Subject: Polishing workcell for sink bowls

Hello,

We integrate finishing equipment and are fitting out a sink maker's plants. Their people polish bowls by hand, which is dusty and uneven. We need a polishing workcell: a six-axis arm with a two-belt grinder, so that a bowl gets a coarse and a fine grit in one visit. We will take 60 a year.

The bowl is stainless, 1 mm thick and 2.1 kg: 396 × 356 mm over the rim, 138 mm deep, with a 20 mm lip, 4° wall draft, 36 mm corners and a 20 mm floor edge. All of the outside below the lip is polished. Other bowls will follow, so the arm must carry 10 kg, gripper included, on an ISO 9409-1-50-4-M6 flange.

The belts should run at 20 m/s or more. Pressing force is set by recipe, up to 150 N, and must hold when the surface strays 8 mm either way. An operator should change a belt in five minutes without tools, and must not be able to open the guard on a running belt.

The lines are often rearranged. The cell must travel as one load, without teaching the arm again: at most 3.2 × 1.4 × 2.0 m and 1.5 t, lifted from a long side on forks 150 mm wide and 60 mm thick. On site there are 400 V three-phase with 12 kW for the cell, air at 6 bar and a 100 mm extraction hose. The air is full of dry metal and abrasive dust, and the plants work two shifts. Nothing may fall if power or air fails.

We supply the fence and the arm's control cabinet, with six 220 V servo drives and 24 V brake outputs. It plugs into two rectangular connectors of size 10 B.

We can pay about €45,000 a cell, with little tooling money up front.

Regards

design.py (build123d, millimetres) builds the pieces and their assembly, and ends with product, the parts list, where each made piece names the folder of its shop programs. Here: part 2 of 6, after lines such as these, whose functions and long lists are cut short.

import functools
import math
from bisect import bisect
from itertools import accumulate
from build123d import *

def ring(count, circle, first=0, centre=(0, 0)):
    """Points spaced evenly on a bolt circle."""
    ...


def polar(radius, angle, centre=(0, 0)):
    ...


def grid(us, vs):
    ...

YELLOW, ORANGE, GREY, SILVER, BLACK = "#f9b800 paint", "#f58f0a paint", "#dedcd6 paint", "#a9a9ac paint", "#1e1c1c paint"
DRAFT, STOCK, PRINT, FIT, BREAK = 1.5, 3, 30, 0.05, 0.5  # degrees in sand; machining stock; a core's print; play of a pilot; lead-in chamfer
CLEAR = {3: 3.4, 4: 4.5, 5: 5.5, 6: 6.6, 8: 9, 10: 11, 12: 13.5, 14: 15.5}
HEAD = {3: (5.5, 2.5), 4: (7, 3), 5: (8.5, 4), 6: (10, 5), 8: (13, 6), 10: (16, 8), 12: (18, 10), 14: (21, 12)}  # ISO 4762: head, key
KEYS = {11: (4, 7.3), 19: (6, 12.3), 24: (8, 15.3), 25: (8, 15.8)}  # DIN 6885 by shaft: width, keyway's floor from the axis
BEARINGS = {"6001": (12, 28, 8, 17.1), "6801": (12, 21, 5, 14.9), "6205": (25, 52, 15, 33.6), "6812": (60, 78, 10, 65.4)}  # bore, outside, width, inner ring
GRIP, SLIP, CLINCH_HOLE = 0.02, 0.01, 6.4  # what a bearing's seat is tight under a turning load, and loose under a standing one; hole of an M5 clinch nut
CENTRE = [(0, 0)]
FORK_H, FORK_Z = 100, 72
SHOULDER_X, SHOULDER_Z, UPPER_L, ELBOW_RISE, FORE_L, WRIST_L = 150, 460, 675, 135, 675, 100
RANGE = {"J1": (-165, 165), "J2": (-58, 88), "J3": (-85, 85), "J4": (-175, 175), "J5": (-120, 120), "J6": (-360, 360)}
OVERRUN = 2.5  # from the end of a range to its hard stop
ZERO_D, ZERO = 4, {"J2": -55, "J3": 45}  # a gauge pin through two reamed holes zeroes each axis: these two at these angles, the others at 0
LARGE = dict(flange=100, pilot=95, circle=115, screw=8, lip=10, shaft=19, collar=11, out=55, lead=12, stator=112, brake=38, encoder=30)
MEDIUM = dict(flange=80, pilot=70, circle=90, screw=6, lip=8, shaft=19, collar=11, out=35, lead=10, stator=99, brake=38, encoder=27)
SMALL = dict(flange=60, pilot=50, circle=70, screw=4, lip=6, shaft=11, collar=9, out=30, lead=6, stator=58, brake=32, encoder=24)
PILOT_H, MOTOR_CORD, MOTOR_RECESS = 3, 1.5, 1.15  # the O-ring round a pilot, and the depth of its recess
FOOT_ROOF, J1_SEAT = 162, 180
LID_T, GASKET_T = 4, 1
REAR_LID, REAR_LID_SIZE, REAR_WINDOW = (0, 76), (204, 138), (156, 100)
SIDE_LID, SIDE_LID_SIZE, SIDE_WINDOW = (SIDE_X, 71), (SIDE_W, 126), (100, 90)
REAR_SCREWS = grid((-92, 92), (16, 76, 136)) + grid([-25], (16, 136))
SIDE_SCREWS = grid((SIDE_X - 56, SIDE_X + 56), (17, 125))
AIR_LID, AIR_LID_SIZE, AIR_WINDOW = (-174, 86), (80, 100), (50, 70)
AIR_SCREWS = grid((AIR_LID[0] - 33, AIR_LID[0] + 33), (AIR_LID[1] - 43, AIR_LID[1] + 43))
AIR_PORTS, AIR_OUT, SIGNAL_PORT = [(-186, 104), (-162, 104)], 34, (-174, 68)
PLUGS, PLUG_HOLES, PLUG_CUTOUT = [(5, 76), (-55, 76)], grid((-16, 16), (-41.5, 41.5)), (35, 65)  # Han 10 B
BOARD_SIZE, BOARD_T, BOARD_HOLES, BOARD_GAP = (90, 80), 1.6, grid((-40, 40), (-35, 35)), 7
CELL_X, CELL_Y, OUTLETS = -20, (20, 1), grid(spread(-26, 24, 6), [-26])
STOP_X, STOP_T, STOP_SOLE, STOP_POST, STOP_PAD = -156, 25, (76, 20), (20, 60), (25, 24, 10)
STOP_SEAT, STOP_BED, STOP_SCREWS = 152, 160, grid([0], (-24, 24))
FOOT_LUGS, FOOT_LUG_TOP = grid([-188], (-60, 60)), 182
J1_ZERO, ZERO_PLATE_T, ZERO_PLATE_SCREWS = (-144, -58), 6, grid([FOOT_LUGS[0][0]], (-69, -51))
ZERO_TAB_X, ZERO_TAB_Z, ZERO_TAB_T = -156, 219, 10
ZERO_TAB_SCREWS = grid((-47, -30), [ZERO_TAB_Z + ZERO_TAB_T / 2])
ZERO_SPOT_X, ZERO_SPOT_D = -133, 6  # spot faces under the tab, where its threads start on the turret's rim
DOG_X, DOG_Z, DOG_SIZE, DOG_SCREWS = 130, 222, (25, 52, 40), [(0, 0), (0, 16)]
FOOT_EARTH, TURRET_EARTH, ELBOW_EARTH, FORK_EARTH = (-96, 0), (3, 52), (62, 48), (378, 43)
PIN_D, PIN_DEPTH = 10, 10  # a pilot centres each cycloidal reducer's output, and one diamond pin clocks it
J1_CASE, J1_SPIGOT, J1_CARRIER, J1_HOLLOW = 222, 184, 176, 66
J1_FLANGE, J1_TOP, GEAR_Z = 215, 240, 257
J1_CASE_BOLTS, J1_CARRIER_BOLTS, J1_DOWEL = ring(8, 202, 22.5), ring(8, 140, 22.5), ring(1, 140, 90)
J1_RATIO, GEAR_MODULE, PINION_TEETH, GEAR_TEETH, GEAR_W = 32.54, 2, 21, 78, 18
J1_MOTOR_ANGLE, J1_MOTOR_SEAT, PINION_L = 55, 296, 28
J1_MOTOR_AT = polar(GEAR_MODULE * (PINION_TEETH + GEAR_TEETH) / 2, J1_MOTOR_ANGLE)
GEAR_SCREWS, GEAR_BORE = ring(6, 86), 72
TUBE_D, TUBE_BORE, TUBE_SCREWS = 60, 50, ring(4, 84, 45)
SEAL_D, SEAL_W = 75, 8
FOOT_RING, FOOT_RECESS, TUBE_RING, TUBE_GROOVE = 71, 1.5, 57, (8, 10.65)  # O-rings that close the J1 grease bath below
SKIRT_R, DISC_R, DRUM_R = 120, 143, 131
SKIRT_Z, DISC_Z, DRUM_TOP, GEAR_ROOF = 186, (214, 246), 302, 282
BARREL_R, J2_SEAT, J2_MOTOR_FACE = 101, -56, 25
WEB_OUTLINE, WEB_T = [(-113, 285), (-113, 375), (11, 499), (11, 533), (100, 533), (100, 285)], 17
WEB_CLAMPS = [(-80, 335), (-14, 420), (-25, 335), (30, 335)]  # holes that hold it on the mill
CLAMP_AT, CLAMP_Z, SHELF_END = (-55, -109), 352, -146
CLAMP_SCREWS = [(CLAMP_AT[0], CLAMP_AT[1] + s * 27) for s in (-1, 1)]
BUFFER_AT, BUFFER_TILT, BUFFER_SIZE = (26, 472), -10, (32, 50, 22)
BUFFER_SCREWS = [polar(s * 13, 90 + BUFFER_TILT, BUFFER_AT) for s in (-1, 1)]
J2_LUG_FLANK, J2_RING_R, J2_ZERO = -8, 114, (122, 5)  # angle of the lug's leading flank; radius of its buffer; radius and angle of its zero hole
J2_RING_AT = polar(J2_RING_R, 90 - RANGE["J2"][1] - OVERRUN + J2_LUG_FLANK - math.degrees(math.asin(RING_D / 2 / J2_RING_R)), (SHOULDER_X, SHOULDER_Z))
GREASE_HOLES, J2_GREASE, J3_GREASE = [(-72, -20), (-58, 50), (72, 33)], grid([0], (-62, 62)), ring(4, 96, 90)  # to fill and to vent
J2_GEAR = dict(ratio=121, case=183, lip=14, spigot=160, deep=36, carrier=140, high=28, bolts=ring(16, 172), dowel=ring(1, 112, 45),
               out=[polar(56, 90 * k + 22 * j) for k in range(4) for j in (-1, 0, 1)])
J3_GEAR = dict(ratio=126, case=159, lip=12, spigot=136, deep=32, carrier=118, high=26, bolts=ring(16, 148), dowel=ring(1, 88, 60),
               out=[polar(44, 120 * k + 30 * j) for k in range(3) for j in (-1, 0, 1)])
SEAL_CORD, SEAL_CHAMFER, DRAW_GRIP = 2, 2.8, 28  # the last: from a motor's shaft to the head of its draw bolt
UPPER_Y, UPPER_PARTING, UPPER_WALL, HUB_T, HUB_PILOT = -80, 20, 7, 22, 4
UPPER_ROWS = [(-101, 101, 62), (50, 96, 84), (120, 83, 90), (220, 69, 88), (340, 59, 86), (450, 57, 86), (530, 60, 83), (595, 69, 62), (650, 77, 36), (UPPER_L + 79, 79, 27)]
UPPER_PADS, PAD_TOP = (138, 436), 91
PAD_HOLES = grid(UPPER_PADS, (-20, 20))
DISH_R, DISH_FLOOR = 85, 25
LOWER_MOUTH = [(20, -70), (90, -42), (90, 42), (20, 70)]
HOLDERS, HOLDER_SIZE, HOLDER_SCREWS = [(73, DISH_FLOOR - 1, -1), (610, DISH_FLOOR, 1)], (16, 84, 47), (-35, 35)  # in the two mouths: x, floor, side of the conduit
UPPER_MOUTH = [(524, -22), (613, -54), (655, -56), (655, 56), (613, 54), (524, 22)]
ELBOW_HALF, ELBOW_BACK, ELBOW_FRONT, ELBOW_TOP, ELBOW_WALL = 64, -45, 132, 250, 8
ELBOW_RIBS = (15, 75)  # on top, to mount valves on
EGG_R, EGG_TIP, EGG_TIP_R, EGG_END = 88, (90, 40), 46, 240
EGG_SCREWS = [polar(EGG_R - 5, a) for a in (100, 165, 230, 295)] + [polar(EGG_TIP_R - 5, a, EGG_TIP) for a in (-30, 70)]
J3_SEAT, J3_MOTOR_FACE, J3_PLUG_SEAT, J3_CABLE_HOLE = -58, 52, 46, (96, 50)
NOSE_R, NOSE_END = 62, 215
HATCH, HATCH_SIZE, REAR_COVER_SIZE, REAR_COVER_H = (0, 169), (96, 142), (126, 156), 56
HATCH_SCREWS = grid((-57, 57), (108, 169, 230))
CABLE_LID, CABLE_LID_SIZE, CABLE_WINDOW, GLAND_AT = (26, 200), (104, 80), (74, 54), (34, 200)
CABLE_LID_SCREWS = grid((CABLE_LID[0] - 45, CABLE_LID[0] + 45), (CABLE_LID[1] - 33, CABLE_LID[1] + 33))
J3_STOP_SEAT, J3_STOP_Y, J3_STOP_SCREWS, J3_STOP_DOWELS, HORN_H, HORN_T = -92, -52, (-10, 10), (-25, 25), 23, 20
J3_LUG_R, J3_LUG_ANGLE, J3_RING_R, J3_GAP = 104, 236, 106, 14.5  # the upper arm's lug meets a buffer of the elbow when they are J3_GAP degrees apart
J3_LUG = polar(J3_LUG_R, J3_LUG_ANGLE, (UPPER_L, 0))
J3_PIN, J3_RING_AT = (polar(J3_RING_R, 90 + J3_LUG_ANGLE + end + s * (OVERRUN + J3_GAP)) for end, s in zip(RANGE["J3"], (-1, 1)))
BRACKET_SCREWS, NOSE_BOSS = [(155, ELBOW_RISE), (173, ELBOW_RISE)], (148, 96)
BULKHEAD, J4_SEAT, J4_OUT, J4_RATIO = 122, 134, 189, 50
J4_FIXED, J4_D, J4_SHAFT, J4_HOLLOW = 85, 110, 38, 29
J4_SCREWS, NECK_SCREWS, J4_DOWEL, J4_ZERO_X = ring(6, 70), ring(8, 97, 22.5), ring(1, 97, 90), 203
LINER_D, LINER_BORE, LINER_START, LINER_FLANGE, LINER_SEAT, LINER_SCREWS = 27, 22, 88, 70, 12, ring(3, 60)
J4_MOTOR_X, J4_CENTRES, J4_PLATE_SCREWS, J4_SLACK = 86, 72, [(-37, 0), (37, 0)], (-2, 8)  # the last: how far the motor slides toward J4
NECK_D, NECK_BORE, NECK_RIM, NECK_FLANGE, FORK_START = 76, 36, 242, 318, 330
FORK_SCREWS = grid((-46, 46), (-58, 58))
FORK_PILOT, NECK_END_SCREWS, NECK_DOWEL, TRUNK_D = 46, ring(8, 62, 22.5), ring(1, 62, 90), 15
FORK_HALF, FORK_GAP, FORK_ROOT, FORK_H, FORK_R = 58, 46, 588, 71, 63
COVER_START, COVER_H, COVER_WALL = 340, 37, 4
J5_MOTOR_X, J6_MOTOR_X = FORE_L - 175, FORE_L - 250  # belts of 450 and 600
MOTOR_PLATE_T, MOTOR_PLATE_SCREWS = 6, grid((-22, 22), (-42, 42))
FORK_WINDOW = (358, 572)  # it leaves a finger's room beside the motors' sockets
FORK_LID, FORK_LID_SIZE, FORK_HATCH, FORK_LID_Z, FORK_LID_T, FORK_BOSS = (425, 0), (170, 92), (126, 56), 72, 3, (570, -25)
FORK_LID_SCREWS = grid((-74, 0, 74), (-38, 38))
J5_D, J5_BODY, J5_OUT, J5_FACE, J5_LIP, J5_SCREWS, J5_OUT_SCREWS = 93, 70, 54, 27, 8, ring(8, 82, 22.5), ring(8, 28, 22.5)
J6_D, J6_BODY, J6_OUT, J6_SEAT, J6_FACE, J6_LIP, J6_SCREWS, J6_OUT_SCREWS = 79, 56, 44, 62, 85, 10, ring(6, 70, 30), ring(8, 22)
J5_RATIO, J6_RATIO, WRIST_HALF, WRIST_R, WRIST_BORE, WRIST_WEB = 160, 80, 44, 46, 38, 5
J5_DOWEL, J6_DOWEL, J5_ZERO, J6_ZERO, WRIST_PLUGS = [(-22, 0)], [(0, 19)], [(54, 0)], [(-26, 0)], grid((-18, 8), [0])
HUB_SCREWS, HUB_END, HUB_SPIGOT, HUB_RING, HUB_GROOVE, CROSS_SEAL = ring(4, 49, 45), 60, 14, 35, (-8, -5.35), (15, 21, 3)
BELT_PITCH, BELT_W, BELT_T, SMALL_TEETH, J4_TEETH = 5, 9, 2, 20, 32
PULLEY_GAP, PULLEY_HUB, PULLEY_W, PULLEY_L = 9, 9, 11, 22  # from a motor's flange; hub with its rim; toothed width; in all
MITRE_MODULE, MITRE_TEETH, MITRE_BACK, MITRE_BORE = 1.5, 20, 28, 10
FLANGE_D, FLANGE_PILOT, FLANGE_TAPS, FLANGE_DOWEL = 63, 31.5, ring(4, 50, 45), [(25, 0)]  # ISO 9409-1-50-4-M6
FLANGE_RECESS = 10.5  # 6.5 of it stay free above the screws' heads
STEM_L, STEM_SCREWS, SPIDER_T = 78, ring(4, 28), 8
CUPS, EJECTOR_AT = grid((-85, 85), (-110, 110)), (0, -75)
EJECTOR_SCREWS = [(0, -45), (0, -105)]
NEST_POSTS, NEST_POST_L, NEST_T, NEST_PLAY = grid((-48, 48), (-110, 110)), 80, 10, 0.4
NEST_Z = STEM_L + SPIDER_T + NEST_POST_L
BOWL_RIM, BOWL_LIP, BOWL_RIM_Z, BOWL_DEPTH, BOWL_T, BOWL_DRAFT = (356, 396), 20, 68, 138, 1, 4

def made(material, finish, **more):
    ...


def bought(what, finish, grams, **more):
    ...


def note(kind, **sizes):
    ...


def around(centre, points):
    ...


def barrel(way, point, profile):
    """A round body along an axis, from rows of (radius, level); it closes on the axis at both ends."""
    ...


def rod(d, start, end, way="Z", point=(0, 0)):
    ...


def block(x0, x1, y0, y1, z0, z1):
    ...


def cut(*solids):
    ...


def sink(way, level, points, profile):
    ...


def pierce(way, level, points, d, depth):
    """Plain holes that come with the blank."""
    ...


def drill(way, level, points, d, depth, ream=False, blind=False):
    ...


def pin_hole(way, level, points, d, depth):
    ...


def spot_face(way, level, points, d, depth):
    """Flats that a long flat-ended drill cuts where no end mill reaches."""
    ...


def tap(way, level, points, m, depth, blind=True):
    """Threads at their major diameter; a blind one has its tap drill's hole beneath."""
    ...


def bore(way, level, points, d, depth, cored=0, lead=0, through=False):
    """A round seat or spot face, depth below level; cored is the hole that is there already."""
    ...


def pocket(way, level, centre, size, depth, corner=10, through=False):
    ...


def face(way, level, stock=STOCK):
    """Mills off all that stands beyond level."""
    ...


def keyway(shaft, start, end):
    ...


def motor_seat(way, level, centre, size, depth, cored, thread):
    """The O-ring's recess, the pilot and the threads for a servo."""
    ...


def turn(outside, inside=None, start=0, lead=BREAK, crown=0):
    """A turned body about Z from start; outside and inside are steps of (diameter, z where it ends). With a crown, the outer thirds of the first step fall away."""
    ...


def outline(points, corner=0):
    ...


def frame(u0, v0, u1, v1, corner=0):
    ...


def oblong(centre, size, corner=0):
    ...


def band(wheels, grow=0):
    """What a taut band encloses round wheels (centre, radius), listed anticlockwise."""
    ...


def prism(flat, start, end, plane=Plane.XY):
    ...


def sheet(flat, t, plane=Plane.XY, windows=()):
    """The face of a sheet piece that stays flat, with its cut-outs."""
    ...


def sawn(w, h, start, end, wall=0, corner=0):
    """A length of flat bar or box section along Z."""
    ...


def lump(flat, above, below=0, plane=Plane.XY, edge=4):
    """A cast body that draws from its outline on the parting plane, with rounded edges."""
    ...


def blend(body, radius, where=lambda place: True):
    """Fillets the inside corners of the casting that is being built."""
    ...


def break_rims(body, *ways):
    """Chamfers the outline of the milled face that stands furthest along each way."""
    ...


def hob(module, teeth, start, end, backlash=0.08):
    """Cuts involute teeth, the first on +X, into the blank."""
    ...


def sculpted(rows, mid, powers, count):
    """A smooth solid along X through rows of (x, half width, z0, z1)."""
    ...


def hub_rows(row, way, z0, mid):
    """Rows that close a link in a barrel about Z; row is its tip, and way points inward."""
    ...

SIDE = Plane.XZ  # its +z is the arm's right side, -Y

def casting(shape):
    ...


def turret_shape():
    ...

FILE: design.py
@made("ductile iron", YELLOW)
def make_turret():
    shoulder, motor = [(SHOULDER_X, SHOULDER_Z)], J1_MOTOR_AT
    with BuildPart() as p:
        casting(turret_shape())
        face("-Z", SKIRT_Z, 5)
        bore("-Z", SKIRT_Z, CENTRE, J1_CASE + 2, J1_FLANGE - SKIRT_Z, cored=176)
        bore("-Z", J1_FLANGE, CENTRE, J1_SPIGOT + FIT, J1_TOP + 2 - J1_FLANGE, cored=176, lead=SEAL_CHAMFER)
        tap("-Z", J1_FLANGE, J1_CASE_BOLTS, 8, 16)
        pocket("+Z", DRUM_TOP + 8, (motor[0] - 5, motor[1] + 8), (120, 99), DRUM_TOP + 8 - J1_MOTOR_SEAT, 5.5)
        motor_seat("+Z", J1_MOTOR_SEAT, motor, MEDIUM, 7, 0, 10)
        tap("+Z", J1_MOTOR_SEAT, [TURRET_EARTH], 5, 10)
        bore("-Z", GEAR_ROOF - STOCK, CENTRE, SEAL_D, STOCK + SEAL_W, cored=52, lead=BREAK)
        bore("-Z", GEAR_ROOF + SEAL_W, CENTRE, TUBE_D + 4, 20, cored=52, through=True)
        pocket("+Z", DRUM_TOP + 8, (CLAMP_AT[0], CLAMP_AT[1] - 6), (52, 84), 8, 6)
        tap("+Z", DRUM_TOP, CLAMP_SCREWS, 6, 12)
        tap("+Z", DRUM_TOP + 8, GREASE_HOLES, 8, 8 + DRUM_TOP - GEAR_ROOF + STOCK, blind=False)
        face("-Y", SHELF_END)
        drill("-Y", J2_SEAT - STOCK, WEB_CLAMPS, 7, WEB_T)
        pocket("-Y", J2_SEAT - STOCK, (144, 462), (284, 216), STOCK, 20)
        bore("-Y", J2_SEAT, shoulder, J2_GEAR["spigot"] + FIT, J2_GEAR["deep"] + 2, cored=148, lead=SEAL_CHAMFER)
        tap("-Y", J2_SEAT, around(*shoulder, J2_GEAR["bolts"]), 6, 13)
        tap("-Y", J2_SEAT, BUFFER_SCREWS, 6, 9.5)
        tap("-Y", J2_SEAT, [J2_RING_AT], 12, 20)
        drill("-Y", J2_SEAT, [polar(J2_ZERO[0], 90 - ZERO["J2"] + J2_ZERO[1], *shoulder)], ZERO_D, WEB_T - STOCK, ream=True)
        bore("+Y", J2_MOTOR_FACE + STOCK, shoulder, 196, STOCK, cored=84)
        motor_seat("+Y", J2_MOTOR_FACE, *shoulder, LARGE, 25, 84, 14)
        drill("+Y", J2_MOTOR_FACE + STOCK, around(*shoulder, J2_GREASE), 6.8, 42)
        tap("+Y", J2_MOTOR_FACE, around(*shoulder, J2_GREASE), 8, 12)
        pocket("+X", DISC_R + 1, (0, DOG_Z + 6), (DOG_SIZE[0] + 0.2, 56), DISC_R + 1 - DOG_X, 5.5)  # its walls take the dog's blow
        tap("+X", DOG_X, around((0, DOG_Z), DOG_SCREWS), 8, 12)
        spot_face("-X", -DISC_R, ZERO_TAB_SCREWS, ZERO_SPOT_D, DISC_R + ZERO_SPOT_X)
        tap("-X", ZERO_SPOT_X, ZERO_TAB_SCREWS, 4, 9)
    return p.part


def j2_lug():
    """Its outline on the upper arm: one flank meets the rear buffer flat, the other the round one in front."""
    buffer = Rot(0, 0, RANGE["J2"][0] - OVERRUN - 90) * Pos(BUFFER_AT[0] - SHOULDER_X, BUFFER_AT[1] - SHOULDER_Z) * Rot(0, 0, BUFFER_TILT)
    flank = [tuple((buffer * Pos(s * BUFFER_SIZE[0] / 2, BUFFER_SIZE[1] / 2)).position)[:2] for s in (-1, 1)]
    return outline(flank + [polar(r, J2_LUG_FLANK) for r in (J2_RING_R - 12, J2_RING_R + 16)], 5)


@functools.cache
def upper_arm_shape():
    inner, mid, powers = 2, UPPER_PARTING, (3.6, 5)
    rows = [(x, half, inner, high) for x, half, high in UPPER_ROWS[1:-1]]
    with BuildPart() as outside:
        add(sculpted(hub_rows(UPPER_ROWS[0], 1, inner, mid) + rows + hub_rows(UPPER_ROWS[-1], -1, inner, mid), mid, powers, 48))
        for x, gear in ((0, J2_GEAR), (UPPER_L, J3_GEAR)):
            add(barrel("Z", (x, 0), [(gear["carrier"] / 2 + 6, -STOCK), (gear["carrier"] / 2 + 11, 12)]))
        for x in UPPER_PADS:  # pads for a user's cable clamps
            add(lump(oblong((x, 0), (26, 66), 12.5), 11, plane=Plane.XY.offset(PAD_TOP - 11), edge=2))
        add(lump(j2_lug(), 0, 26, Plane.XY.offset(6), 3))
        blend(outside, 4)
        add([lump(band([((UPPER_L, 0), 24), (J3_LUG, 13)]), 4, 16, Plane.XY.offset(mid), 2), barrel("Z", J3_LUG, [(10.5, -14), (11, 8)])])  # lug that meets the J3 buffers
    wall = UPPER_WALL
    hollow = [(78, 82, inner + wall, 78)] + [(x, half - wall, inner + wall, high - wall - 1) for x, half, high in UPPER_ROWS[2:7]] + [(601, 60, inner + wall, 49)]
    floor = Plane.XY.offset(DISH_FLOOR)
    with BuildPart() as room:
        add(sculpted(hollow, mid, powers, 14))
        add(barrel("Z", (0, 0), [(DISH_R - 5, DISH_FLOOR), (DISH_R, DISH_FLOOR + 5), (DISH_R - 2, DISH_FLOOR + 90)]))
        add(lump(outline(LOWER_MOUTH, 10), 86, plane=floor.offset(-1), edge=0))
        add(lump(outline(UPPER_MOUTH, 12), 88, plane=floor, edge=0))
    return outside.part, [room.part]


@made("aluminium A356", YELLOW)
def make_upper_arm():
    with BuildPart() as p:
        casting(upper_arm_shape())
        for x, gear, rim in ((0, J2_GEAR, STOCK + 1), (UPPER_L, J3_GEAR, 24)):
            bore("-Z", -STOCK, [(x, 0)], gear["carrier"] + 26, STOCK)
            bore("-Z", 0, [(x, 0)], gear["carrier"] + FIT, HUB_PILOT, lead=BREAK)
            bore("+Z", HUB_T + rim, [(x, 0)], gear["carrier"], rim)
            drill("-Z", HUB_PILOT, around((x, 0), gear["out"]), CLEAR[10], HUB_T - HUB_PILOT)
            pin_hole("-Z", HUB_PILOT, around((x, 0), gear["dowel"]), PIN_D, PIN_DEPTH + 1)
        pin_hole("-Z", -20, [polar(*J2_ZERO)], ZERO_D, 8)
        drill("-Z", -14, [J3_LUG], ZERO_D, UPPER_PARTING + 18, ream=True)
        for x, floor, _ in HOLDERS:
            tap("+Z", floor, grid([x], HOLDER_SCREWS), 5, 11)
        tap("+Z", PAD_TOP, PAD_HOLES, 5, 20, blind=False)
        drill("-Z", 1, PAD_HOLES, 5, 14)  # in line with the pads' holes, to hold it on the mill
    return p.part


def egg(grow=0):
    return band([((0, 0), EGG_R), (EGG_TIP, EGG_TIP_R)], grow)


@functools.cache
def elbow_shape():
    half, axis, motor_z = ELBOW_HALF + STOCK, (0, ELBOW_RISE), ELBOW_RISE + J4_CENTRES
    with BuildPart() as outside:
        add(lump(egg(2), half, half, SIDE))
        add(lump(outline([(ELBOW_BACK - 4, 30), (ELBOW_FRONT + 1, 50), (ELBOW_FRONT + 1, ELBOW_TOP + 1), (ELBOW_BACK - 4, ELBOW_TOP + 1)], 14), half, half, SIDE, 10))
        add(barrel("X", axis, [(NOSE_R + 1, ELBOW_FRONT - 12), (NOSE_R, ELBOW_FRONT + 10), (NOSE_R, NOSE_END + 2), (0, NOSE_END + 4)]))
        add(lump(frame(ELBOW_FRONT - 10, ELBOW_RISE - 17, 186, ELBOW_RISE + 17, 6), half, 0, SIDE, 2))  # pad of the tube bracket
        for x in ELBOW_RIBS:
            add(lump(oblong((x, ELBOW_TOP), (30, 22), 6), 46, 46, SIDE, 3))
        blend(outside, 5, lambda place: place.Z > 70)
        add(lump(frame(-36, J3_STOP_SEAT - 4, 36, -60, 5), half - 0.5, 4, SIDE, 2))  # bed of the J3 stop
        add(barrel("Y", NOSE_BOSS, [(11, -half), (13, 0)]))  # for a user's fittings
    inside = half - STOCK - ELBOW_WALL
    walls = [(ELBOW_BACK + 12, 96), (30, 88), (64, 62), (80, 32), (BULKHEAD, 32), (BULKHEAD, ELBOW_TOP - ELBOW_WALL), (ELBOW_BACK + 12, ELBOW_TOP - ELBOW_WALL)]
    with BuildPart() as room:
        box = prism(outline(walls, 7), -inside, inside, SIDE)
        add(box.fillet(5, box.edges().filter_by(Plane.XZ)))
        cut(*(prism(oblong((y * 1.25, motor_z), (36, 20), 8), J4_MOTOR_X + MOTOR_PLATE_T - STOCK, BULKHEAD + 5, Plane.YZ) for y, _ in J4_PLATE_SCREWS))
        cut(rod(28, -half, 24 - ELBOW_HALF, "Y", J3_RING_AT))  # boss behind the second buffer
        add(lump(frame(ELBOW_BACK - 40, HATCH[1] - HATCH_SIZE[1] / 2 + 2, 0, HATCH[1] + HATCH_SIZE[1] / 2 - 2, 12), HATCH_SIZE[0] / 2 - STOCK, HATCH_SIZE[0] / 2 - STOCK, SIDE, 8))
        add(barrel("X", axis, [(29.5, BULKHEAD - 5), (29.5, J4_SEAT + 6), (52, J4_SEAT + 6), (52, NOSE_END + 35), (0, NOSE_END + 37)]))
    drive_room = barrel("Y", (0, 0), [(63, -half - 30), (64, -30), (72, -26), (78, -18), (78, 22), (70, 30), (31, 34), (31, J3_MOTOR_FACE + STOCK), (56, J3_MOTOR_FACE + STOCK), (55, half + 30)])
    return outside.part, [room.part, drive_room]


@made("aluminium A356", YELLOW)
def make_elbow():
    axis, motor = [(0, ELBOW_RISE)], (0, ELBOW_RISE + J4_CENTRES)
    with BuildPart() as p:
        casting(elbow_shape())
        face("-Y", -ELBOW_HALF)
        bore("-Y", -ELBOW_HALF, CENTRE, J3_GEAR["case"] + 3, ELBOW_HALF + J3_SEAT, cored=124)
        bore("-Y", J3_SEAT, CENTRE, J3_GEAR["spigot"] + FIT, J3_GEAR["deep"] + 2, cored=124, lead=SEAL_CHAMFER)
        tap("-Y", J3_SEAT, J3_GEAR["bolts"], 6, 12)
        pocket("-Y", -ELBOW_HALF, CABLE_LID, CABLE_WINDOW, ELBOW_WALL, through=True)
        tap("-Y", -ELBOW_HALF, CABLE_LID_SCREWS, 4, ELBOW_WALL, blind=False)
        tap("-Y", -ELBOW_HALF, BRACKET_SCREWS, 5, 12, blind=False)
        tap("-Y", -ELBOW_HALF, [NOSE_BOSS], 6, 12)
        tap("-Y", -ELBOW_HALF, [J3_RING_AT], 12, 24, blind=False)
        pin_hole("-Y", -ELBOW_HALF, [polar(J3_LUG_R, 90 + J3_LUG_ANGLE + ZERO["J3"])], ZERO_D, 6)
        face("+Y", ELBOW_HALF)
        bore("+Y", ELBOW_HALF, CENTRE, 116, ELBOW_HALF - J3_MOTOR_FACE, cored=58)
        motor_seat("+Y", J3_MOTOR_FACE, *CENTRE, MEDIUM, 21, 58, 12)
        drill("+Y", J3_MOTOR_FACE + STOCK, J3_GREASE, 14, J3_MOTOR_FACE + STOCK - J3_PLUG_SEAT, blind=True)  # screws in these four holes hold it on the mill
        tap("+Y", J3_PLUG_SEAT, J3_GREASE, 8, 15, blind=False)
        tap("+Y", ELBOW_HALF, [ELBOW_EARTH], 5, 10)
        tap("+Y", ELBOW_HALF, EGG_SCREWS, 4, 10)
        drill("+Y", ELBOW_HALF, [J3_CABLE_HOLE], 22, ELBOW_WALL + 1)
        drill("+Y", NOSE_R, [(J4_ZERO_X, ELBOW_RISE)], ZERO_D, 11, ream=True)
        pocket("-X", ELBOW_BACK - 5, (0, HATCH[1] + 7), (150, 176), 5)
        pocket("-X", ELBOW_BACK, HATCH, HATCH_SIZE, 17, through=True)
        spot_face("-X", J4_MOTOR_X + MOTOR_PLATE_T - STOCK, around(motor, grid((-22, 22), [0])), 50, STOCK)
        tap("-X", J4_MOTOR_X + MOTOR_PLATE_T, around(motor, J4_PLATE_SCREWS), 5, 11)
        tap("-X", ELBOW_BACK, HATCH_SCREWS, 4, 9)
        face("-Z", J3_STOP_SEAT, 4)
        tap("-Z", J3_STOP_SEAT, grid(J3_STOP_SCREWS, [J3_STOP_Y]), 8, 14)
        pin_hole("-Z", J3_STOP_SEAT, grid(J3_STOP_DOWELS, [J3_STOP_Y]), 8, 12)
        face("+X", NOSE_END, 4)
        bore("+X", NOSE_END, axis, J4_D + 2, NOSE_END - J4_SEAT - 3, cored=57, lead=BREAK)
        bore("+X", J4_SEAT + 3, axis, J4_FIXED + FIT, 3, cored=57)
        drill("+X", J4_SEAT, around(*axis, J4_SCREWS), CLEAR[5], J4_SEAT - BULKHEAD)
    return p.part


def fork_side(start, grow=0, corner=16):
    """The forearm from the side: it tapers from its back to the barrel about J5."""
    return band([((start + corner, corner - FORK_H), corner), ((FORE_L, 0), FORK_R), ((start + corner, FORK_H - corner), corner)], grow)


def cover_side(grow=0):
    return fork_side(COVER_START, grow - 0.5, 28)


def cover_screws(inset=5.5):
    edge = lambda x: FORK_H - inset - (FORK_H - FORK_R) * (x - COVER_START - 16) / (FORE_L - COVER_START - 16)
    return [(x, s * edge(x)) for x in (370, 485, 605) for s in (-1, 1)] + [polar(FORK_R - inset, a, (FORE_L, 0)) for a in (-40, 40)]


@functools.cache
def fork_shape():
    half, prints = FORK_HALF + STOCK, FORK_HALF + PRINT
    with BuildPart() as outside:
        add(prism(fork_side(FORK_START - 6), -prints, prints, SIDE))
        add(lump(frame(FORK_START - 4, -prints + 0.5, FORE_L + 100, prints - 0.5, 8), 80, 80, edge=0), mode=Mode.INTERSECT)
        add(barrel("Z", FORK_BOSS, [(14, FORK_R), (11, FORK_H)]))
        blend(outside, 3)
        add(lump(oblong(FORK_LID, [size + 6 for size in FORK_LID_SIZE], 10), FORK_LID_Z + 2, FORK_LID_Z + 2, edge=1))
    gap = lump(frame(FORK_ROOT - 1, -FORK_GAP - 1.5, FORE_L + 100, FORK_GAP + 1.5, 8), 85, 85, edge=0)
    with BuildPart() as room:  # its prints form both side faces
        box = block(FORK_START + 14, FORK_ROOT - 8, 8 - FORK_HALF, FORK_HALF - 8, -55, 55)
        add(box.fillet(8, box.edges()))
        add([lump(frame(FORK_WINDOW[0], -half - 5, FORK_WINDOW[1], half + 5, 4), 35, 35, edge=2), lump(oblong(FORK_LID, FORK_HATCH, 12), FORK_LID_Z + 22, FORK_LID_Z + 22)])
        add(barrel("X", (0, 0), [(0, FORK_START - 36), (FORK_PILOT / 2 - STOCK, FORK_START - 35), (FORK_PILOT / 2 - STOCK, FORK_START + 20)]))
        add(rod(J5_BODY - 2 * STOCK, -half - 5, half + 5, "Y", (FORE_L, 0)))
        cut(gap)
        add([outside.part & block(0, 1000, y, y + 40, -100, 100) for y in (half, -half - 40)])
    return outside.part, [room.part, gap]


@made("aluminium A356", YELLOW)
def make_fork():
    axis, cheek = [(FORE_L, 0)], FORK_HALF - FORK_GAP + 1
    with BuildPart() as p:
        casting(fork_shape())
        for way, y, motor in (("+Y", FORK_HALF, J5_MOTOR_X), ("-Y", -FORK_HALF, J6_MOTOR_X)):
            face(way, y)
            tap(way, y, cover_screws(), 4, 8)
            tap(way, y, around((motor, 0), MOTOR_PLATE_SCREWS), 4, 8, blind=False)
        bore("+Y", FORK_HALF, axis, J5_BODY + FIT, cheek, cored=62, lead=SEAL_CHAMFER, through=True)
        tap("+Y", FORK_HALF, [FORK_EARTH], 5, 8, blind=False)
        tap("+Y", FORK_HALF, around(*axis, J5_SCREWS), 5, cheek, blind=False)
        bore("-Y", -FORK_HALF, axis, BEARINGS["6812"][1] - GRIP, cheek, cored=62, lead=BREAK, through=True)
        drill("-Y", -FORK_HALF, around(*axis, J5_ZERO), ZERO_D, cheek, ream=True)
        face("-X", FORK_START, 4)
        bore("-X", FORK_START, CENTRE, FORK_PILOT + FIT, 4, cored=38, lead=BREAK)
        tap("-X", FORK_START, FORK_SCREWS, 8, 15)
        pin_hole("-X", FORK_START, NECK_DOWEL, 5, 9)
        for way, s in (("+Z", 1), ("-Z", -1)):
            face(way, s * FORK_LID_Z, 2)
            tap(way, s * FORK_LID_Z, around(FORK_LID, FORK_LID_SCREWS), 4, 8)
        break_rims(p, "-X", "+Y", "-Y", "+Z", "-Z")
    return p.part


@functools.cache
def wrist_shape():
    half = WRIST_HALF + 2
    with BuildPart() as outside:
        add(barrel("Y", (0, 0), [(WRIST_R - 1, -half), (WRIST_R, 0), (WRIST_R - 1, half)]))
        add(barrel("X", (0, 0), [(J6_D / 2 + 2, 0), (J6_D / 2 + 0.5, J6_SEAT + 1.5), (20, J6_SEAT + 3)]))
        blend(outside, 5)
    with BuildPart() as room:
        add(barrel("Y", (0, 0), [(0, -half - 26), (16, -half - 25), (16, 14), (0, 18)]))
        add(barrel("X", (0, 0), [(12, 0), (12, 30), (24, 44), (24, J6_SEAT + 28), (0, J6_SEAT + 29)]))
    return outside.part, [room.part]


@made("aluminium A356", YELLOW)
def make_wrist():
    with BuildPart() as p:
        casting(wrist_shape())
        face("-Y", -WRIST_HALF, 4)
        bore("-Y", -WRIST_HALF, CENTRE, WRIST_BORE + FIT, WRIST_HALF + J5_FACE - WRIST_WEB, lead=BREAK)
        tap("-Y", -WRIST_HALF, HUB_SCREWS, 4, 11)
        pin_hole("-Y", -J6_D / 2 - 1, J5_ZERO, ZERO_D, 6)
        face("+Y", WRIST_HALF, 4)
        bore("+Y", WRIST_HALF, CENTRE, J5_BODY + 2, WRIST_HALF - J5_FACE - 3)
        bore("+Y", J5_FACE + 3, CENTRE, J5_OUT + FIT, 3, lead=BREAK)
        drill("+Y", J5_FACE, J5_OUT_SCREWS, CLEAR[5], WRIST_WEB)
        pin_hole("+Y", J5_FACE, J5_DOWEL, 4, 7)
        face("+X", J6_SEAT, 4)
        bore("+X", J6_SEAT, CENTRE, J6_BODY + FIT, 23, cored=22, lead=SEAL_CHAMFER)
        bore("+X", J6_SEAT - 23, CENTRE, 36, 35, through=True)
        tap("+X", J6_SEAT, J6_SCREWS, 4, 10)
        drill("-X", -WRIST_R, WRIST_PLUGS, 5, WRIST_R - WRIST_BORE / 2 + 1)  # to fill and to vent the mitre gears' grease room
        tap("-X", -WRIST_R, WRIST_PLUGS, 6, 11)
    return p.part


def cup(flat, depth, rim, edge, flange=5):
    """A cast cover on z = 0 with a flange: flat(grow) is the flange's outline."""
    with BuildPart() as outside:
        add(lump(flat(0), flange + 2 + 1, plane=Plane.XY.offset(-2), edge=1))
        add(lump(flat(-rim), depth, edge=edge))
        blend(outside, 0.5)
    return outside.part, [lump(flat(-rim - COVER_WALL + 0.1), depth - COVER_WALL + 2, PRINT, Plane.XY.offset(-2), edge - COVER_WALL)]


def cover(shape, screws, flange=5):
    casting(shape)
    face("-Z", 0, 2)
    drill("-Z", -2, screws, CLEAR[4], flange + 3)


@functools.cache
def forearm_cover_shape():
    """Its screws sit in scallops of its wall."""
    parting, wall = Plane.XY.offset(-2), COVER_WALL + 1
    with BuildPart() as outside:
        add(lump(cover_side(), COVER_H + 2, plane=parting, edge=14))
        cut(*(barrel("Z", at, [(8, 6), (9, 7), (10.5, COVER_H + 2)]) for at in cover_screws(1.5)))
    with BuildPart() as room:
        add(lump(cover_side(-wall), COVER_H + 2 - COVER_WALL, PRINT, parting, 9))
        cut(*(barrel("Z", at, [(14.5, -2 - PRINT), (13, -2), (14.5, COVER_H)]) for at in cover_screws(1.5)))
    return outside.part, [room.part]


@made("aluminium A356", YELLOW)
def make_forearm_cover():
    with BuildPart() as p:
        cover(forearm_cover_shape(), cover_screws())
    return p.part


def gasket(flat, window, screws):
    with BuildPart() as p:
        sheet(flat, GASKET_T, windows=[window])
        pierce("+Z", GASKET_T, screws, CLEAR[4], GASKET_T)
    return p.part


@made("rubber NBR", "black rubber")
def make_forearm_gasket():
    return gasket(cover_side(), cover_side(-13), cover_screws())


@made("rubber NBR", "black rubber")
def make_fork_gasket():
    return gasket(oblong((0, 0), FORK_LID_SIZE, 8), oblong((0, 0), FORK_HATCH, 12), FORK_LID_SCREWS)


@made("rubber NBR", "black rubber")
def make_motor_gasket():
    return gasket(egg(), egg(-12), EGG_SCREWS)


@made("rubber NBR", "black rubber")
def make_elbow_gasket():
    return gasket(oblong(HATCH, REAR_COVER_SIZE, 14), oblong(HATCH, HATCH_SIZE, 10), HATCH_SCREWS)


@made("rubber NBR", "black rubber")
def make_cable_gasket():
    return gasket(oblong(CABLE_LID, CABLE_LID_SIZE, 6), oblong(CABLE_LID, CABLE_WINDOW, 10), CABLE_LID_SCREWS)


@made("rubber NBR", "black rubber")
def make_connector_gasket():
    return gasket(oblong(REAR_LID, REAR_LID_SIZE, 4), oblong(REAR_LID, REAR_WINDOW, 10), REAR_SCREWS)


@made("rubber NBR", "black rubber")
def make_battery_gasket():
    return gasket(oblong(SIDE_LID, SIDE_LID_SIZE, 4), oblong(SIDE_LID, SIDE_WINDOW, 10), SIDE_SCREWS)


@made("rubber NBR", "black rubber")
def make_air_gasket():
    return gasket(oblong(AIR_LID, AIR_LID_SIZE, 8), oblong(AIR_LID, AIR_WINDOW, 10), AIR_SCREWS)


@functools.cache
def motor_cover_shape():
    mirrored = lambda grow: band([((0, 0), EGG_R), ((EGG_TIP[0], -EGG_TIP[1]), EGG_TIP_R)], grow)
    return cup(mirrored, EGG_END - ELBOW_HALF, 9, 12)


@made("aluminium A356", YELLOW)
def make_motor_cover():
    with BuildPart() as p:
        cover(motor_cover_shape(), [(u, -v) for u, v in EGG_SCREWS])
    return p.part


@functools.cache
def elbow_cover_shape():
    wall, flange = COVER_WALL, 5
    with BuildPart() as outside:
        add(lump(oblong((0, 0), REAR_COVER_SIZE, 14), flange + 3, plane=Plane.XY.offset(-2), edge=1))
        dome = Solid.make_loft([oblong((0, 0), (104, 146), 20).outer_wire(), Pos(0, 0, REAR_COVER_H) * oblong((0, 0), (94, 112), 20).outer_wire()], True)
        add(dome.fillet(12, dome.edges().group_by(Axis.Z)[-1]))
        add(lump(oblong((0, 0), (105, 96), 7), 34))  # a raised panel on each side
    mouth = oblong((0, 0), (104.5 - 2 * wall, 147 - 2 * wall), 16)
    room = Solid.make_loft([Pos(0, 0, -2) * mouth.outer_wire(), Pos(0, 0, REAR_COVER_H - wall) * oblong((0, 0), (94.5 - 2 * wall, 114 - 2 * wall), 16).outer_wire()], True)
    return outside.part, [room.fillet(8, room.edges().group_by(Axis.Z)[-1]).fuse(lump(mouth, 0, PRINT, Plane.XY.offset(-2)))]


@made("aluminium A356", YELLOW)
def make_elbow_cover():
    with BuildPart() as p:
        cover(elbow_cover_shape(), around((0, -HATCH[1]), HATCH_SCREWS))
    return p.part

# ======== Arm: turned pieces, gears and plates
@made("aluminium 6061-T6", YELLOW)
def make_neck():
    rim, flange, end = (x - J4_OUT for x in (NECK_RIM, NECK_FLANGE, FORK_START + 3))
    with BuildPart() as p:
        turn([(J4_D, NOSE_END + 1 - J4_OUT), (2 * NOSE_R - 2, rim), (NECK_D, flange), (FORK_PILOT, end)], [(J4_FIXED + FIT, 3), (LINER_FLANGE + 2 * FIT, LINER_SEAT), (50, flange - 25), (NECK_BORE, end)])
        drill("-Z", 0, NECK_SCREWS, CLEAR[5], rim)
        pin_hole("-Z", 0, J4_DOWEL, 5, 9)
        tap("-Z", LINER_SEAT, LINER_SCREWS, 4, 10)
        tap("+Z", flange, NECK_END_SCREWS, 6, 16)
        pin_hole("+Z", flange, NECK_DOWEL, 5, 8)
        pin_hole("+X", J4_D / 2, [(0, J4_ZERO_X - J4_OUT)], ZERO_D, 6)
    return p.part


@made("aluminium 6061-T6", YELLOW)
def make_neck_flange():
    """It goes on once the neck is bolted to J4, so that a straight driver reaches every screw."""
    thick = FORK_START - NECK_FLANGE
    with BuildPart() as p:
        sheet(oblong((0, 0), (2 * FORK_HALF, 2 * FORK_H - 6), 10), thick)
        bore("+Z", thick, CENTRE, FORK_PILOT + FIT, thick, cored=42, through=True)
        bore("+Z", thick, NECK_END_SCREWS, 11, 6.5)
        drill("+Z", thick, NECK_END_SCREWS, CLEAR[6], thick)
        drill("+Z", thick, FORK_SCREWS, CLEAR[8], thick)
        drill("+Z", thick, NECK_DOWEL, 5, thick, ream=True)
    return p.part


@made("acetal (POM)", "white plastic")
def make_j4_liner():
    """It turns with the neck, and keeps the harness off the fast hollow shaft. z as for the neck."""
    with BuildPart() as p:
        turn([(LINER_D, LINER_SEAT - 4), (LINER_FLANGE, LINER_SEAT)], [(LINER_BORE, LINER_SEAT)], start=LINER_START - J4_OUT, lead=0.8)
        drill("+Z", LINER_SEAT, LINER_SCREWS, CLEAR[4], 4)
    return p.part


@made("steel C45", "blackened steel")
def make_cable_tube():
    top = DRUM_TOP + 2 - FOOT_ROOF
    with BuildPart() as p:
        turn([(98, 0), (TUBE_D, TUBE_GROOVE[0]), (TUBE_RING, TUBE_GROOVE[1]), (TUBE_D, top)], [(TUBE_BORE, top)], start=-5, lead=1)
        drill("-Z", -5, TUBE_SCREWS, CLEAR[5], 5)
    return p.part


@made("case-hardening steel 16MnCr5", "steel")
def make_j1_pinion():
    with BuildPart() as p:
        turn([(GEAR_MODULE * (PINION_TEETH + 2), PINION_L)], [(MEDIUM["shaft"], PINION_L)])
        hob(GEAR_MODULE, PINION_TEETH, 0, PINION_L)
        keyway(MEDIUM["shaft"], 0, PINION_L)
    return p.part


@made("case-hardening steel 16MnCr5", "steel")
def make_j1_gear():
    with BuildPart() as p:
        turn([(GEAR_MODULE * (GEAR_TEETH + 2), GEAR_W)], [(GEAR_BORE + FIT, 10), (124, GEAR_W)])
        drill("+Z", 10, GEAR_SCREWS, CLEAR[6], 10)
        hob(GEAR_MODULE, GEAR_TEETH, 0, GEAR_W)
    return p.part


@made("mild steel S235", "blackened steel")
def make_shaft_washer():
    with BuildPart() as p:
        turn([(32, 4)], [(CLEAR[8], 4)], lead=0)
    return p.part


@made("mild steel S235", "blackened steel")
def make_pinion_washer():
    with BuildPart() as p:
        turn([(28, 4)], [(CLEAR[6], 4)], lead=0)
    return p.part


def pulley_d(teeth):
    """Outside diameter of an HTD 5M pulley."""
    return round(teeth * BELT_PITCH / math.pi - 1.14, 1)


def pulley(teeth, bore_d, hub_d=0):
    """Hub, rim, teeth, and the spigot that takes the pressed rim. Without a hub of its own it has no rear rim, and the belt slides on from there."""
    d, groove, toothed = pulley_d(teeth), 3.2, PULLEY_HUB + PULLEY_W
    turn([(hub_d, PULLEY_HUB - 1.5), (d + 6, PULLEY_HUB)] * bool(hub_d) + [(d, toothed), (d - 6.5, PULLEY_L)], [(bore_d + 0.02, PULLEY_L)], lead=0.3)
    note("grooves", teeth=teeth, floor=d / 2 - 2.1, d=d, w=groove, start=PULLEY_HUB, end=toothed)
    with BuildSketch(Plane.XY.offset(PULLEY_HUB)) as grooves:
        with PolarLocations(d / 2 - 2.1 + groove, teeth):
            SlotOverall(2 * groove, groove)
    extrude(grooves.sketch, PULLEY_W, mode=Mode.SUBTRACT)


@made("aluminium 6061-T6", "aluminium")
def make_pulley():
    with BuildPart() as p:
        pulley(SMALL_TEETH, SMALL["shaft"], 26)
        keyway(SMALL["shaft"], 0, PULLEY_L)
        tap("+X", 13, [(0, 4)], 4, 13 - KEYS[SMALL["shaft"]][1], blind=False)
    return p.part


@made("aluminium 6061-T6", "aluminium")
def make_j4_pulley():
    with BuildPart() as p:
        pulley(J4_TEETH, J4_SHAFT)
        tap("+X", pulley_d(J4_TEETH) / 2, [(0, 4)], 4, 6.5, blind=False)
    return p.part


def pulley_rim(teeth):
    with BuildPart() as p:
        turn([(pulley_d(teeth) + 6, 2)], [(pulley_d(teeth) - 6.58, 2)], lead=0)
    return p.part


@made("aluminium 6061-T6", "aluminium")
def make_pulley_rim():
    return pulley_rim(SMALL_TEETH)


@made("aluminium 6061-T6", "aluminium")
def make_j4_pulley_rim():
    return pulley_rim(J4_TEETH)


@made("steel C45", "steel")
def make_wrist_hub():
    """Carries the wrist in the right cheek, and the cross shaft in itself. z runs outward from the wrist's side."""
    end, (_, seat_d, width, _) = HUB_END - WRIST_HALF, BEARINGS["6801"]
    with BuildPart() as p:
        turn([(WRIST_BORE, HUB_GROOVE[0]), (HUB_RING, HUB_GROOVE[1]), (WRIST_BORE, 0), (BEARINGS["6812"][0] + 0.01, end - 2), (65, end), (30, end + 4)],
             [(seat_d + SLIP, width - HUB_SPIGOT), (18, end - width), (seat_d + SLIP, end + 4)], start=-HUB_SPIGOT)
        drill("+Z", end, HUB_SCREWS, CLEAR[4], end)
    return p.part


@made("steel C45", "steel")
def make_cross_shaft():
    """z runs outward from the wrist's centre."""
    end = FORK_HALF + PULLEY_GAP + PULLEY_L
    with BuildPart() as p:
        turn([(MITRE_BORE, MITRE_BACK), (14.5, WRIST_HALF - HUB_SPIGOT), (BEARINGS["6801"][0] + 0.01, HUB_END), (SMALL["shaft"], end)], start=13, lead=0.3)
        pocket("+X", SMALL["shaft"] / 2, (0, end - 12), (4, 18), 2.5, 1.99)
        pocket("+X", MITRE_BORE / 2, (0, 23), (9, 7), 0.5, 1.6)
    return p.part


def sleeve(outside, inside, length, lead=0):
    with BuildPart() as p:
        turn([(outside, length)], [(inside, length)], lead=lead)
    return p.part


@made("mild steel S235", "steel")
def make_cross_spacer():  # the seal runs on it
    return sleeve(CROSS_SEAL[0], SMALL["shaft"] + FIT, FORK_HALF + PULLEY_GAP - HUB_END, 0.3)


@made("mild steel S235", "steel")
def make_cross_sleeve():  # between the inner rings
    return sleeve(14.5, 12.2, HUB_END - WRIST_HALF + HUB_SPIGOT - 2 * BEARINGS["6801"][2])


@made("steel C45", "blackened steel")
def make_tool_flange():
    """z runs from the reducer's face."""
    end = WRIST_L - J6_FACE
    with BuildPart() as p:
        turn([(FLANGE_D, end)], [(J6_OUT + FIT, 0), (8, end - FLANGE_RECESS), (FLANGE_PILOT, end)], start=-2)
        drill("+Z", end - FLANGE_RECESS, J6_OUT_SCREWS, CLEAR[4], end - FLANGE_RECESS)
        tap("+Z", end, FLANGE_TAPS, 6, 8)
        pin_hole("+Z", end, FLANGE_DOWEL, 6, 7)
        drill("+Z", end, J6_ZERO, ZERO_D, end + 2, ream=True)
        pin_hole("-Z", 0, J6_DOWEL, 3, 6)
    return p.part


def motor_plate(size, slots):
    sheet(oblong((0, 0), size, 5), MOTOR_PLATE_T, windows=slots)
    bore("+Z", MOTOR_PLATE_T, CENTRE, SMALL["pilot"] + FIT, MOTOR_PLATE_T, cored=48, through=True)
    tap("+Z", MOTOR_PLATE_T, ring(4, SMALL["circle"], 45), 4, MOTOR_PLATE_T, blind=False)


@made("mild steel S235", "zinc steel")
def make_wrist_motor_plate():  # its slots set the belt
    with BuildPart() as p:
        motor_plate((66, 100), [oblong(at, (9.5, CLEAR[4]), 2.2) for at in MOTOR_PLATE_SCREWS])
    return p.part


@made("mild steel S235", "zinc steel")
def make_j4_motor_plate():  # its slots give the belt slack to go on, and set it
    low, high = J4_SLACK
    with BuildPart() as p:
        motor_plate((88, 60), [frame(y - 3, low - 3, y + 3, high + 3, 2.9) for y, _ in J4_PLATE_SCREWS])
    return p.part


@made("aluminium 5052-H32", YELLOW)
def make_fork_lid():
    with BuildPart() as p:
        sheet(oblong((0, 0), FORK_LID_SIZE, 8), FORK_LID_T)
        pierce("+Z", FORK_LID_T, FORK_LID_SCREWS, CLEAR[4], FORK_LID_T)
    return p.part


@made("mild steel S235", BLACK)
def make_connector_plate():
    with BuildPart() as p:
        sheet(oblong(REAR_LID, REAR_LID_SIZE, 4), LID_T, Plane.YZ.offset(-LID_T), [oblong(at, PLUG_CUTOUT, 3) for at in PLUGS])
        pierce("+X", 0, REAR_SCREWS, CLEAR[4], LID_T)
        tap("-X", -LID_T, [hole for at in PLUGS for hole in around(at, PLUG_HOLES)], 4, LID_T, blind=False)
    return p.part


@made("mild steel S235", BLACK)
def make_battery_lid():
    with BuildPart() as p:
        sheet(oblong(SIDE_LID, SIDE_LID_SIZE, 4), LID_T, SIDE)
        pierce("+Y", 0, SIDE_SCREWS, CLEAR[4], LID_T)
        tap("+Y", 0, around(SIDE_LID, BOARD_HOLES), 3, LID_T, blind=False)
    return p.part


@made("mild steel S235", BLACK)
def make_air_lid():
    with BuildPart() as p:
        sheet(oblong(AIR_LID, AIR_LID_SIZE, 8), LID_T, SIDE.offset(-LID_T))
        pierce("-Y", 0, AIR_SCREWS, CLEAR[4], LID_T)
        pierce("-Y", 0, AIR_PORTS, 14.2, LID_T)
        pierce("-Y", 0, [SIGNAL_PORT], 20.2, LID_T)
    return p.part


@made("mild steel S235", BLACK)
def make_cable_lid():
    with BuildPart() as p:
        sheet(oblong(CABLE_LID, CABLE_LID_SIZE, 6), LID_T, SIDE)
        pierce("+Y", 0, CABLE_LID_SCREWS, CLEAR[4], LID_T)
        pierce("+Y", 0, [GLAND_AT], 40.2, LID_T)
    return p.part


@made("mild steel S235", BLACK)
def make_tube_bracket():
    with BuildPart() as p:
        sheet(outline([(146, 122), (190, 122), (196, 116), (230, 116), (230, 150), (146, 150)], 2), 6, SIDE, [oblong((216, 136), (7, 14), 3)])
        pierce("+Y", 0, BRACKET_SCREWS, 6, 6)
    return p.part


@made("structural steel S355", "blackened steel")
def make_j1_stop():
    """Its sole lies between the end walls of a pocket. Struck at full speed, the post bends at about 28 kN, takes the blow, and is then renewed."""
    half = [(STOP_SOLE[0] / 2, 0), (STOP_SOLE[0] / 2, STOP_SOLE[1]), (STOP_POST[0] / 2, STOP_SOLE[1]), (STOP_POST[0] / 2, STOP_POST[1])]
    with BuildPart() as p:
        sheet(outline(half + [(-y, z) for y, z in half[::-1]], 2), STOP_T, Plane.YZ.offset(-STOP_T / 2))
        drill("+Z", STOP_SOLE[1], STOP_SCREWS, CLEAR[12], STOP_SOLE[1])
    return p.part


@made("mild steel S235", "blackened steel")
def make_zero_plate():
    """On the foot; its hole lies under that of the turret's tab when J1 stands at 0."""
    with BuildPart() as p:
        sheet(frame(FOOT_LUGS[0][0] - 13, J1_ZERO[1] - 19, J1_ZERO[0] + 10, J1_ZERO[1] + 15, 3), ZERO_PLATE_T)
        drill("+Z", ZERO_PLATE_T, ZERO_PLATE_SCREWS, CLEAR[4], ZERO_PLATE_T)
        drill("+Z", ZERO_PLATE_T, [J1_ZERO], ZERO_D, ZERO_PLATE_T, ream=True)
    return p.part


@made("mild steel S235", "blackened steel")
def make_zero_tab():
    with BuildSketch() as tab:
        add(frame(ZERO_TAB_X, J1_ZERO[1] - 10, -100, J1_ZERO[1] + 38, 3))
        Circle(DISC_R, mode=Mode.SUBTRACT)
    with BuildPart() as p:
        sheet(tab.sketch, ZERO_TAB_T, Plane.XY.offset(ZERO_TAB_Z))
        drill("-X", ZERO_TAB_X, ZERO_TAB_SCREWS, CLEAR[4], 24)
        drill("+Z", ZERO_TAB_Z + ZERO_TAB_T, [J1_ZERO], ZERO_D, ZERO_TAB_T, ream=True)
    return p.part


@made("mild steel S235", "blackened steel")
def make_j1_dog():
    width, height, thick = DOG_SIZE
    with BuildPart() as p:
        sawn(thick, width, -height / 2, height / 2)
        drill("+X", thick / 2, DOG_SCREWS, CLEAR[8], thick)
    return p.part


@made("mild steel S235", "blackened steel")
def make_j3_stop():
    """A horn that is dowelled under the elbow's barrel; the buffer at its tip meets the upper arm's lug."""
    low, inner, outer, step = J3_STOP_SEAT - HORN_H, J3_RING_R - 13, J3_RING_R + 13, -38
    root = (step, -math.sqrt(inner ** 2 - step ** 2))
    with BuildSketch() as horn:
        with BuildLine():
            Polyline((-30, low), (34, low), (34, J3_STOP_SEAT), (step, J3_STOP_SEAT), root)
            RadiusArc(root, polar(inner, 216), inner)
            Line(polar(inner, 216), polar(outer, 218))
            RadiusArc(polar(outer, 218), (-30, low), -outer)
        make_face()
    with BuildPart() as p:
        sheet(horn.sketch, HORN_T, SIDE.offset(-HORN_T / 2))
        drill("+Z", J3_STOP_SEAT, grid(J3_STOP_SCREWS, [0]), CLEAR[8], HORN_H)
        drill("+Z", J3_STOP_SEAT, [(J3_STOP_DOWELS[0], 0)], 8, HORN_H, ream=True)
        pin_hole("+Z", J3_STOP_SEAT, [(J3_STOP_DOWELS[1], 0)], 8, 7)  # blind, so that the hanging diamond pin is shut in
        sink("+Z", J3_STOP_SEAT, [(J3_STOP_DOWELS[1], 0)], [(4, 0), (4, -8)])  # in the jig the reamer runs as deep as the drill
        tap("-Y", -HORN_T / 2, [J3_PIN], 12, HORN_T, blind=False)
    return p.part


@made("FR4", "green plastic")
def make_battery_board():  # keeps the encoders' turn counts
    with BuildPart() as p:
        extrude(oblong((0, 0), BOARD_SIZE), BOARD_T)
        pierce("+Z", BOARD_T, BOARD_HOLES, 3.2, BOARD_T)
        pierce("+Z", BOARD_T, [peg for y in CELL_Y for peg in around((CELL_X, y), [(2.75, 6), (49.25, -6)])], 2.6, BOARD_T)  # pegs of the AA holders
    return p.part


@made("aluminium 6061-T6", "aluminium")
def make_gripper_stem():
    with BuildPart() as p:
        turn([(FLANGE_PILOT - FIT, 0), (FLANGE_D - 1, 8), (25, STEM_L - 14), (40, STEM_L), (15.95, STEM_L + 4)], start=-5.5)
        drill("-Z", 0, FLANGE_TAPS, CLEAR[6], 8)
        drill("-Z", 0, FLANGE_DOWEL, 6.1, 8)
        tap("+Z", STEM_L, STEM_SCREWS, 5, 14, blind=False)
    return p.part


@made("aluminium 6061-T6", "aluminium")
def make_gripper_plate():
    x, y = CUPS[-1]
    with BuildSketch() as spider:
        RectangleRounded(60, 2 * y + 30, 8)
        with Locations((0, -y), (0, y)):
            SlotOverall(2 * x + 30, 30)
    with BuildPart() as p:
        sheet(spider.sketch, SPIDER_T)
        drill("+Z", SPIDER_T, CENTRE, 16, SPIDER_T, ream=True)
        drill("+Z", SPIDER_T, STEM_SCREWS, CLEAR[5], SPIDER_T)
        drill("+Z", SPIDER_T, NEST_POSTS, CLEAR[6], SPIDER_T)
        tap("+Z", SPIDER_T, CUPS, 12, SPIDER_T, blind=False)
        tap("+Z", SPIDER_T, EJECTOR_SCREWS, 4, SPIDER_T, blind=False)
    return p.part


@made("acetal (POM)", "white plastic")
def make_bowl_nest():  # it fits the bowl's inner walls near the floor, and takes the side force and the twist off the cups
    down = NEST_Z + NEST_T - BOWL_RIM_Z
    x, y = (size / 2 - BOWL_LIP - BOWL_T - NEST_PLAY - down * math.tan(math.radians(BOWL_DRAFT)) for size in BOWL_RIM)
    post, bar = NEST_POSTS[-1][0], 20
    with BuildPart() as p:
        sheet(frame(-x, -y, x, y, 40), NEST_T, windows=[frame(a, bar - y, b, y - bar, 20) for a, b in ((bar - x, -post - bar / 2), (bar / 2 - post, post - bar / 2), (post + bar / 2, x - bar))])
        drill("+Z", NEST_T, NEST_POSTS, CLEAR[6], NEST_T)
    return p.part


# ======== Arm: bought units
def shaft_key(shaft, start, end):
    width, floor = KEYS[shaft]
    return block(0, floor - 0.2, 0.02 - width / 2, width / 2 - 0.02, start, end)


def servo_body(size, start, end):
    half, notch = size["flange"] / 2, size["circle"] * 0.354 - HEAD[size["screw"]][0] / 2 - 1.5
    quarter = [(half, -notch), (half, notch), (notch, notch)]
    return prism(outline([(u * c - v * s, u * s + v * c) for c, s in ((1, 0), (0, 1), (-1, 0), (0, -1)) for u, v in quarter], 2), start, end)


def servo_stator(size):
    """Flange on z = 0, shaft along +Z; the power socket looks along -X."""
    half, length = size["flange"] / 2, size["stator"]
    with BuildPart() as p:
        extrude(oblong((0, 0), (size["flange"],) * 2, 5), -size["lip"])
        add([servo_body(size, -length, -size["lip"]), rod(size["pilot"], 0, PILOT_H)])
        add(block(-half - half / 6, -half, -half / 4, half / 4, 4 - length, 4 + half / 2 - length))
        cut(rod(size["shaft"] + 0.1, -length, PILOT_H), rod(half + 1, 8 - length, -size["lip"] - 4))
        pierce("+Z", 0, ring(4, size["circle"], 45), CLEAR[size["screw"]], size["lip"])
    return p.part


def servo_rotor(size, tapped=0):
    with BuildPart() as p:
        add([rod(size["shaft"], -size["stator"] - size["brake"], size["out"]), rod(size["flange"] / 2, 8.1 - size["stator"], -size["lip"] - 4.1), rod(size["shaft"] + 5, PILOT_H + 0.5, size["collar"]),
             shaft_key(size["shaft"], size["collar"] + 1, size["out"] - 1)])
        if tapped:
            tap("+Z", size["out"], CENTRE, tapped, 16)
    return p.part


def servo_brake(size):
    start, end = -size["stator"] - size["brake"], -size["stator"]
    with BuildPart() as p:
        add([servo_body(size, start, end), block(-size["flange"] / 2 - 5, 0, -6, 6, end - 22, end - 10)])
        cut(rod(size["shaft"] + 0.1, start, end))
    return p.part


def servo_encoder(size):
    end, r = -size["stator"] - size["brake"], 0.38 * size["flange"]
    with BuildPart() as p:
        add(barrel("Z", (0, 0), [(r - 4, end - size["encoder"]), (r, end - size["encoder"] + 4), (r, end)]))
        add(block(-r - 7, 0, -7, 7, end - 18, end - 4))
        cut(rod(size["shaft"] + 2, end - 2, end))
    return p.part


SERVO_L = "AC servo motor 2 kW 220 V 3000 rpm 6.4 N m, 100 flange, with shaft seal, 24 V brake and 17-bit absolute encoder"
SERVO_M = "AC servo motor 1 kW 220 V 3000 rpm 3.2 N m, 80 flange, with shaft seal, 24 V brake and 17-bit absolute encoder"
SERVO_S = "AC servo motor 200 W 220 V 3000 rpm (6000 at most) 0.64 N m, 60 flange, with 24 V brake and 17-bit absolute encoder"


@bought(SERVO_L, BLACK, 3300)
def make_large_stator():
    return servo_stator(LARGE)


@bought(SERVO_L, "steel", 1300)
def make_large_rotor():
    return servo_rotor(LARGE, tapped=6)


@bought(SERVO_L, BLACK, 1000)
def make_large_brake():
    return servo_brake(LARGE)


@bought(SERVO_L, "black plastic", 300)
def make_large_encoder():
    return servo_encoder(LARGE)


@bought(SERVO_M, BLACK, 2000)
def make_medium_stator():
    return servo_stator(MEDIUM)


@bought(SERVO_M, "steel", 750)
def make_medium_rotor():
    return servo_rotor(MEDIUM, tapped=6)


@bought(SERVO_M, BLACK, 600)
def make_medium_brake():
    return servo_brake(MEDIUM)


@bought(SERVO_M, "black plastic", 150)
def make_medium_encoder():
    return servo_encoder(MEDIUM)


@bought(SERVO_S, BLACK, 620)
def make_small_stator():
    return servo_stator(SMALL)


@bought(SERVO_S, "steel", 220)
def make_small_rotor():
    return servo_rotor(SMALL)


@bought(SERVO_S, BLACK, 380)
def make_small_brake():
    return servo_brake(SMALL)


@bought(SERVO_S, "black plastic", 80)
def make_small_encoder():
    return servo_encoder(SMALL)


REDUCER_1 = "hollow cycloidal reducer RV-50C, 32.54:1, with its angular-contact main bearings and lip seal"
REDUCER_2 = "cycloidal reducer RV-60N, 121:1, with its angular-contact main bearings, lip seal and input gear"
REDUCER_3 = "cycloidal reducer RV-42N, 126:1, with its angular-contact main bearings, lip seal and input gear"
REDUCER_4 = "hollow strain wave reducer SHF-25-50-2UH, sealed, with crossed roller bearing"
REDUCER_5 = "strain wave reducer CSG-20-160-2UJ, sealed, with crossed roller bearing"
REDUCER_6 = "strain wave reducer CSF-17-80-2UJ, sealed, with crossed roller bearing"


@bought(REDUCER_1, "steel", 6200)
def make_j1_reducer_case():
    with BuildPart() as p:
        turn([(J1_CASE, J1_FLANGE), (J1_SPIGOT, J1_TOP)], [(J1_CARRIER + 0.1, 200), (160.1, 226), (170.1, J1_TOP)], start=SKIRT_Z, lead=0)
        pierce("-Z", SKIRT_Z, J1_CASE_BOLTS, 14, 11)
        pierce("-Z", SKIRT_Z, J1_CASE_BOLTS, CLEAR[8], J1_FLANGE - SKIRT_Z)
    return p.part


@bought(REDUCER_1, "steel", 7400)
def make_j1_reducer_carrier():
    with BuildPart() as p:
        turn([(J1_CARRIER, 199.9), (160, 226.1), (170, J1_TOP - 1)], [(J1_HOLLOW, 205), (100.1, 215), (96.1, J1_TOP - 1)], start=J1_SEAT, lead=0)
        tap("-Z", J1_SEAT, J1_CARRIER_BOLTS, 10, 20)
        pin_hole("-Z", J1_SEAT, J1_DOWEL, PIN_D, PIN_DEPTH)
    return p.part
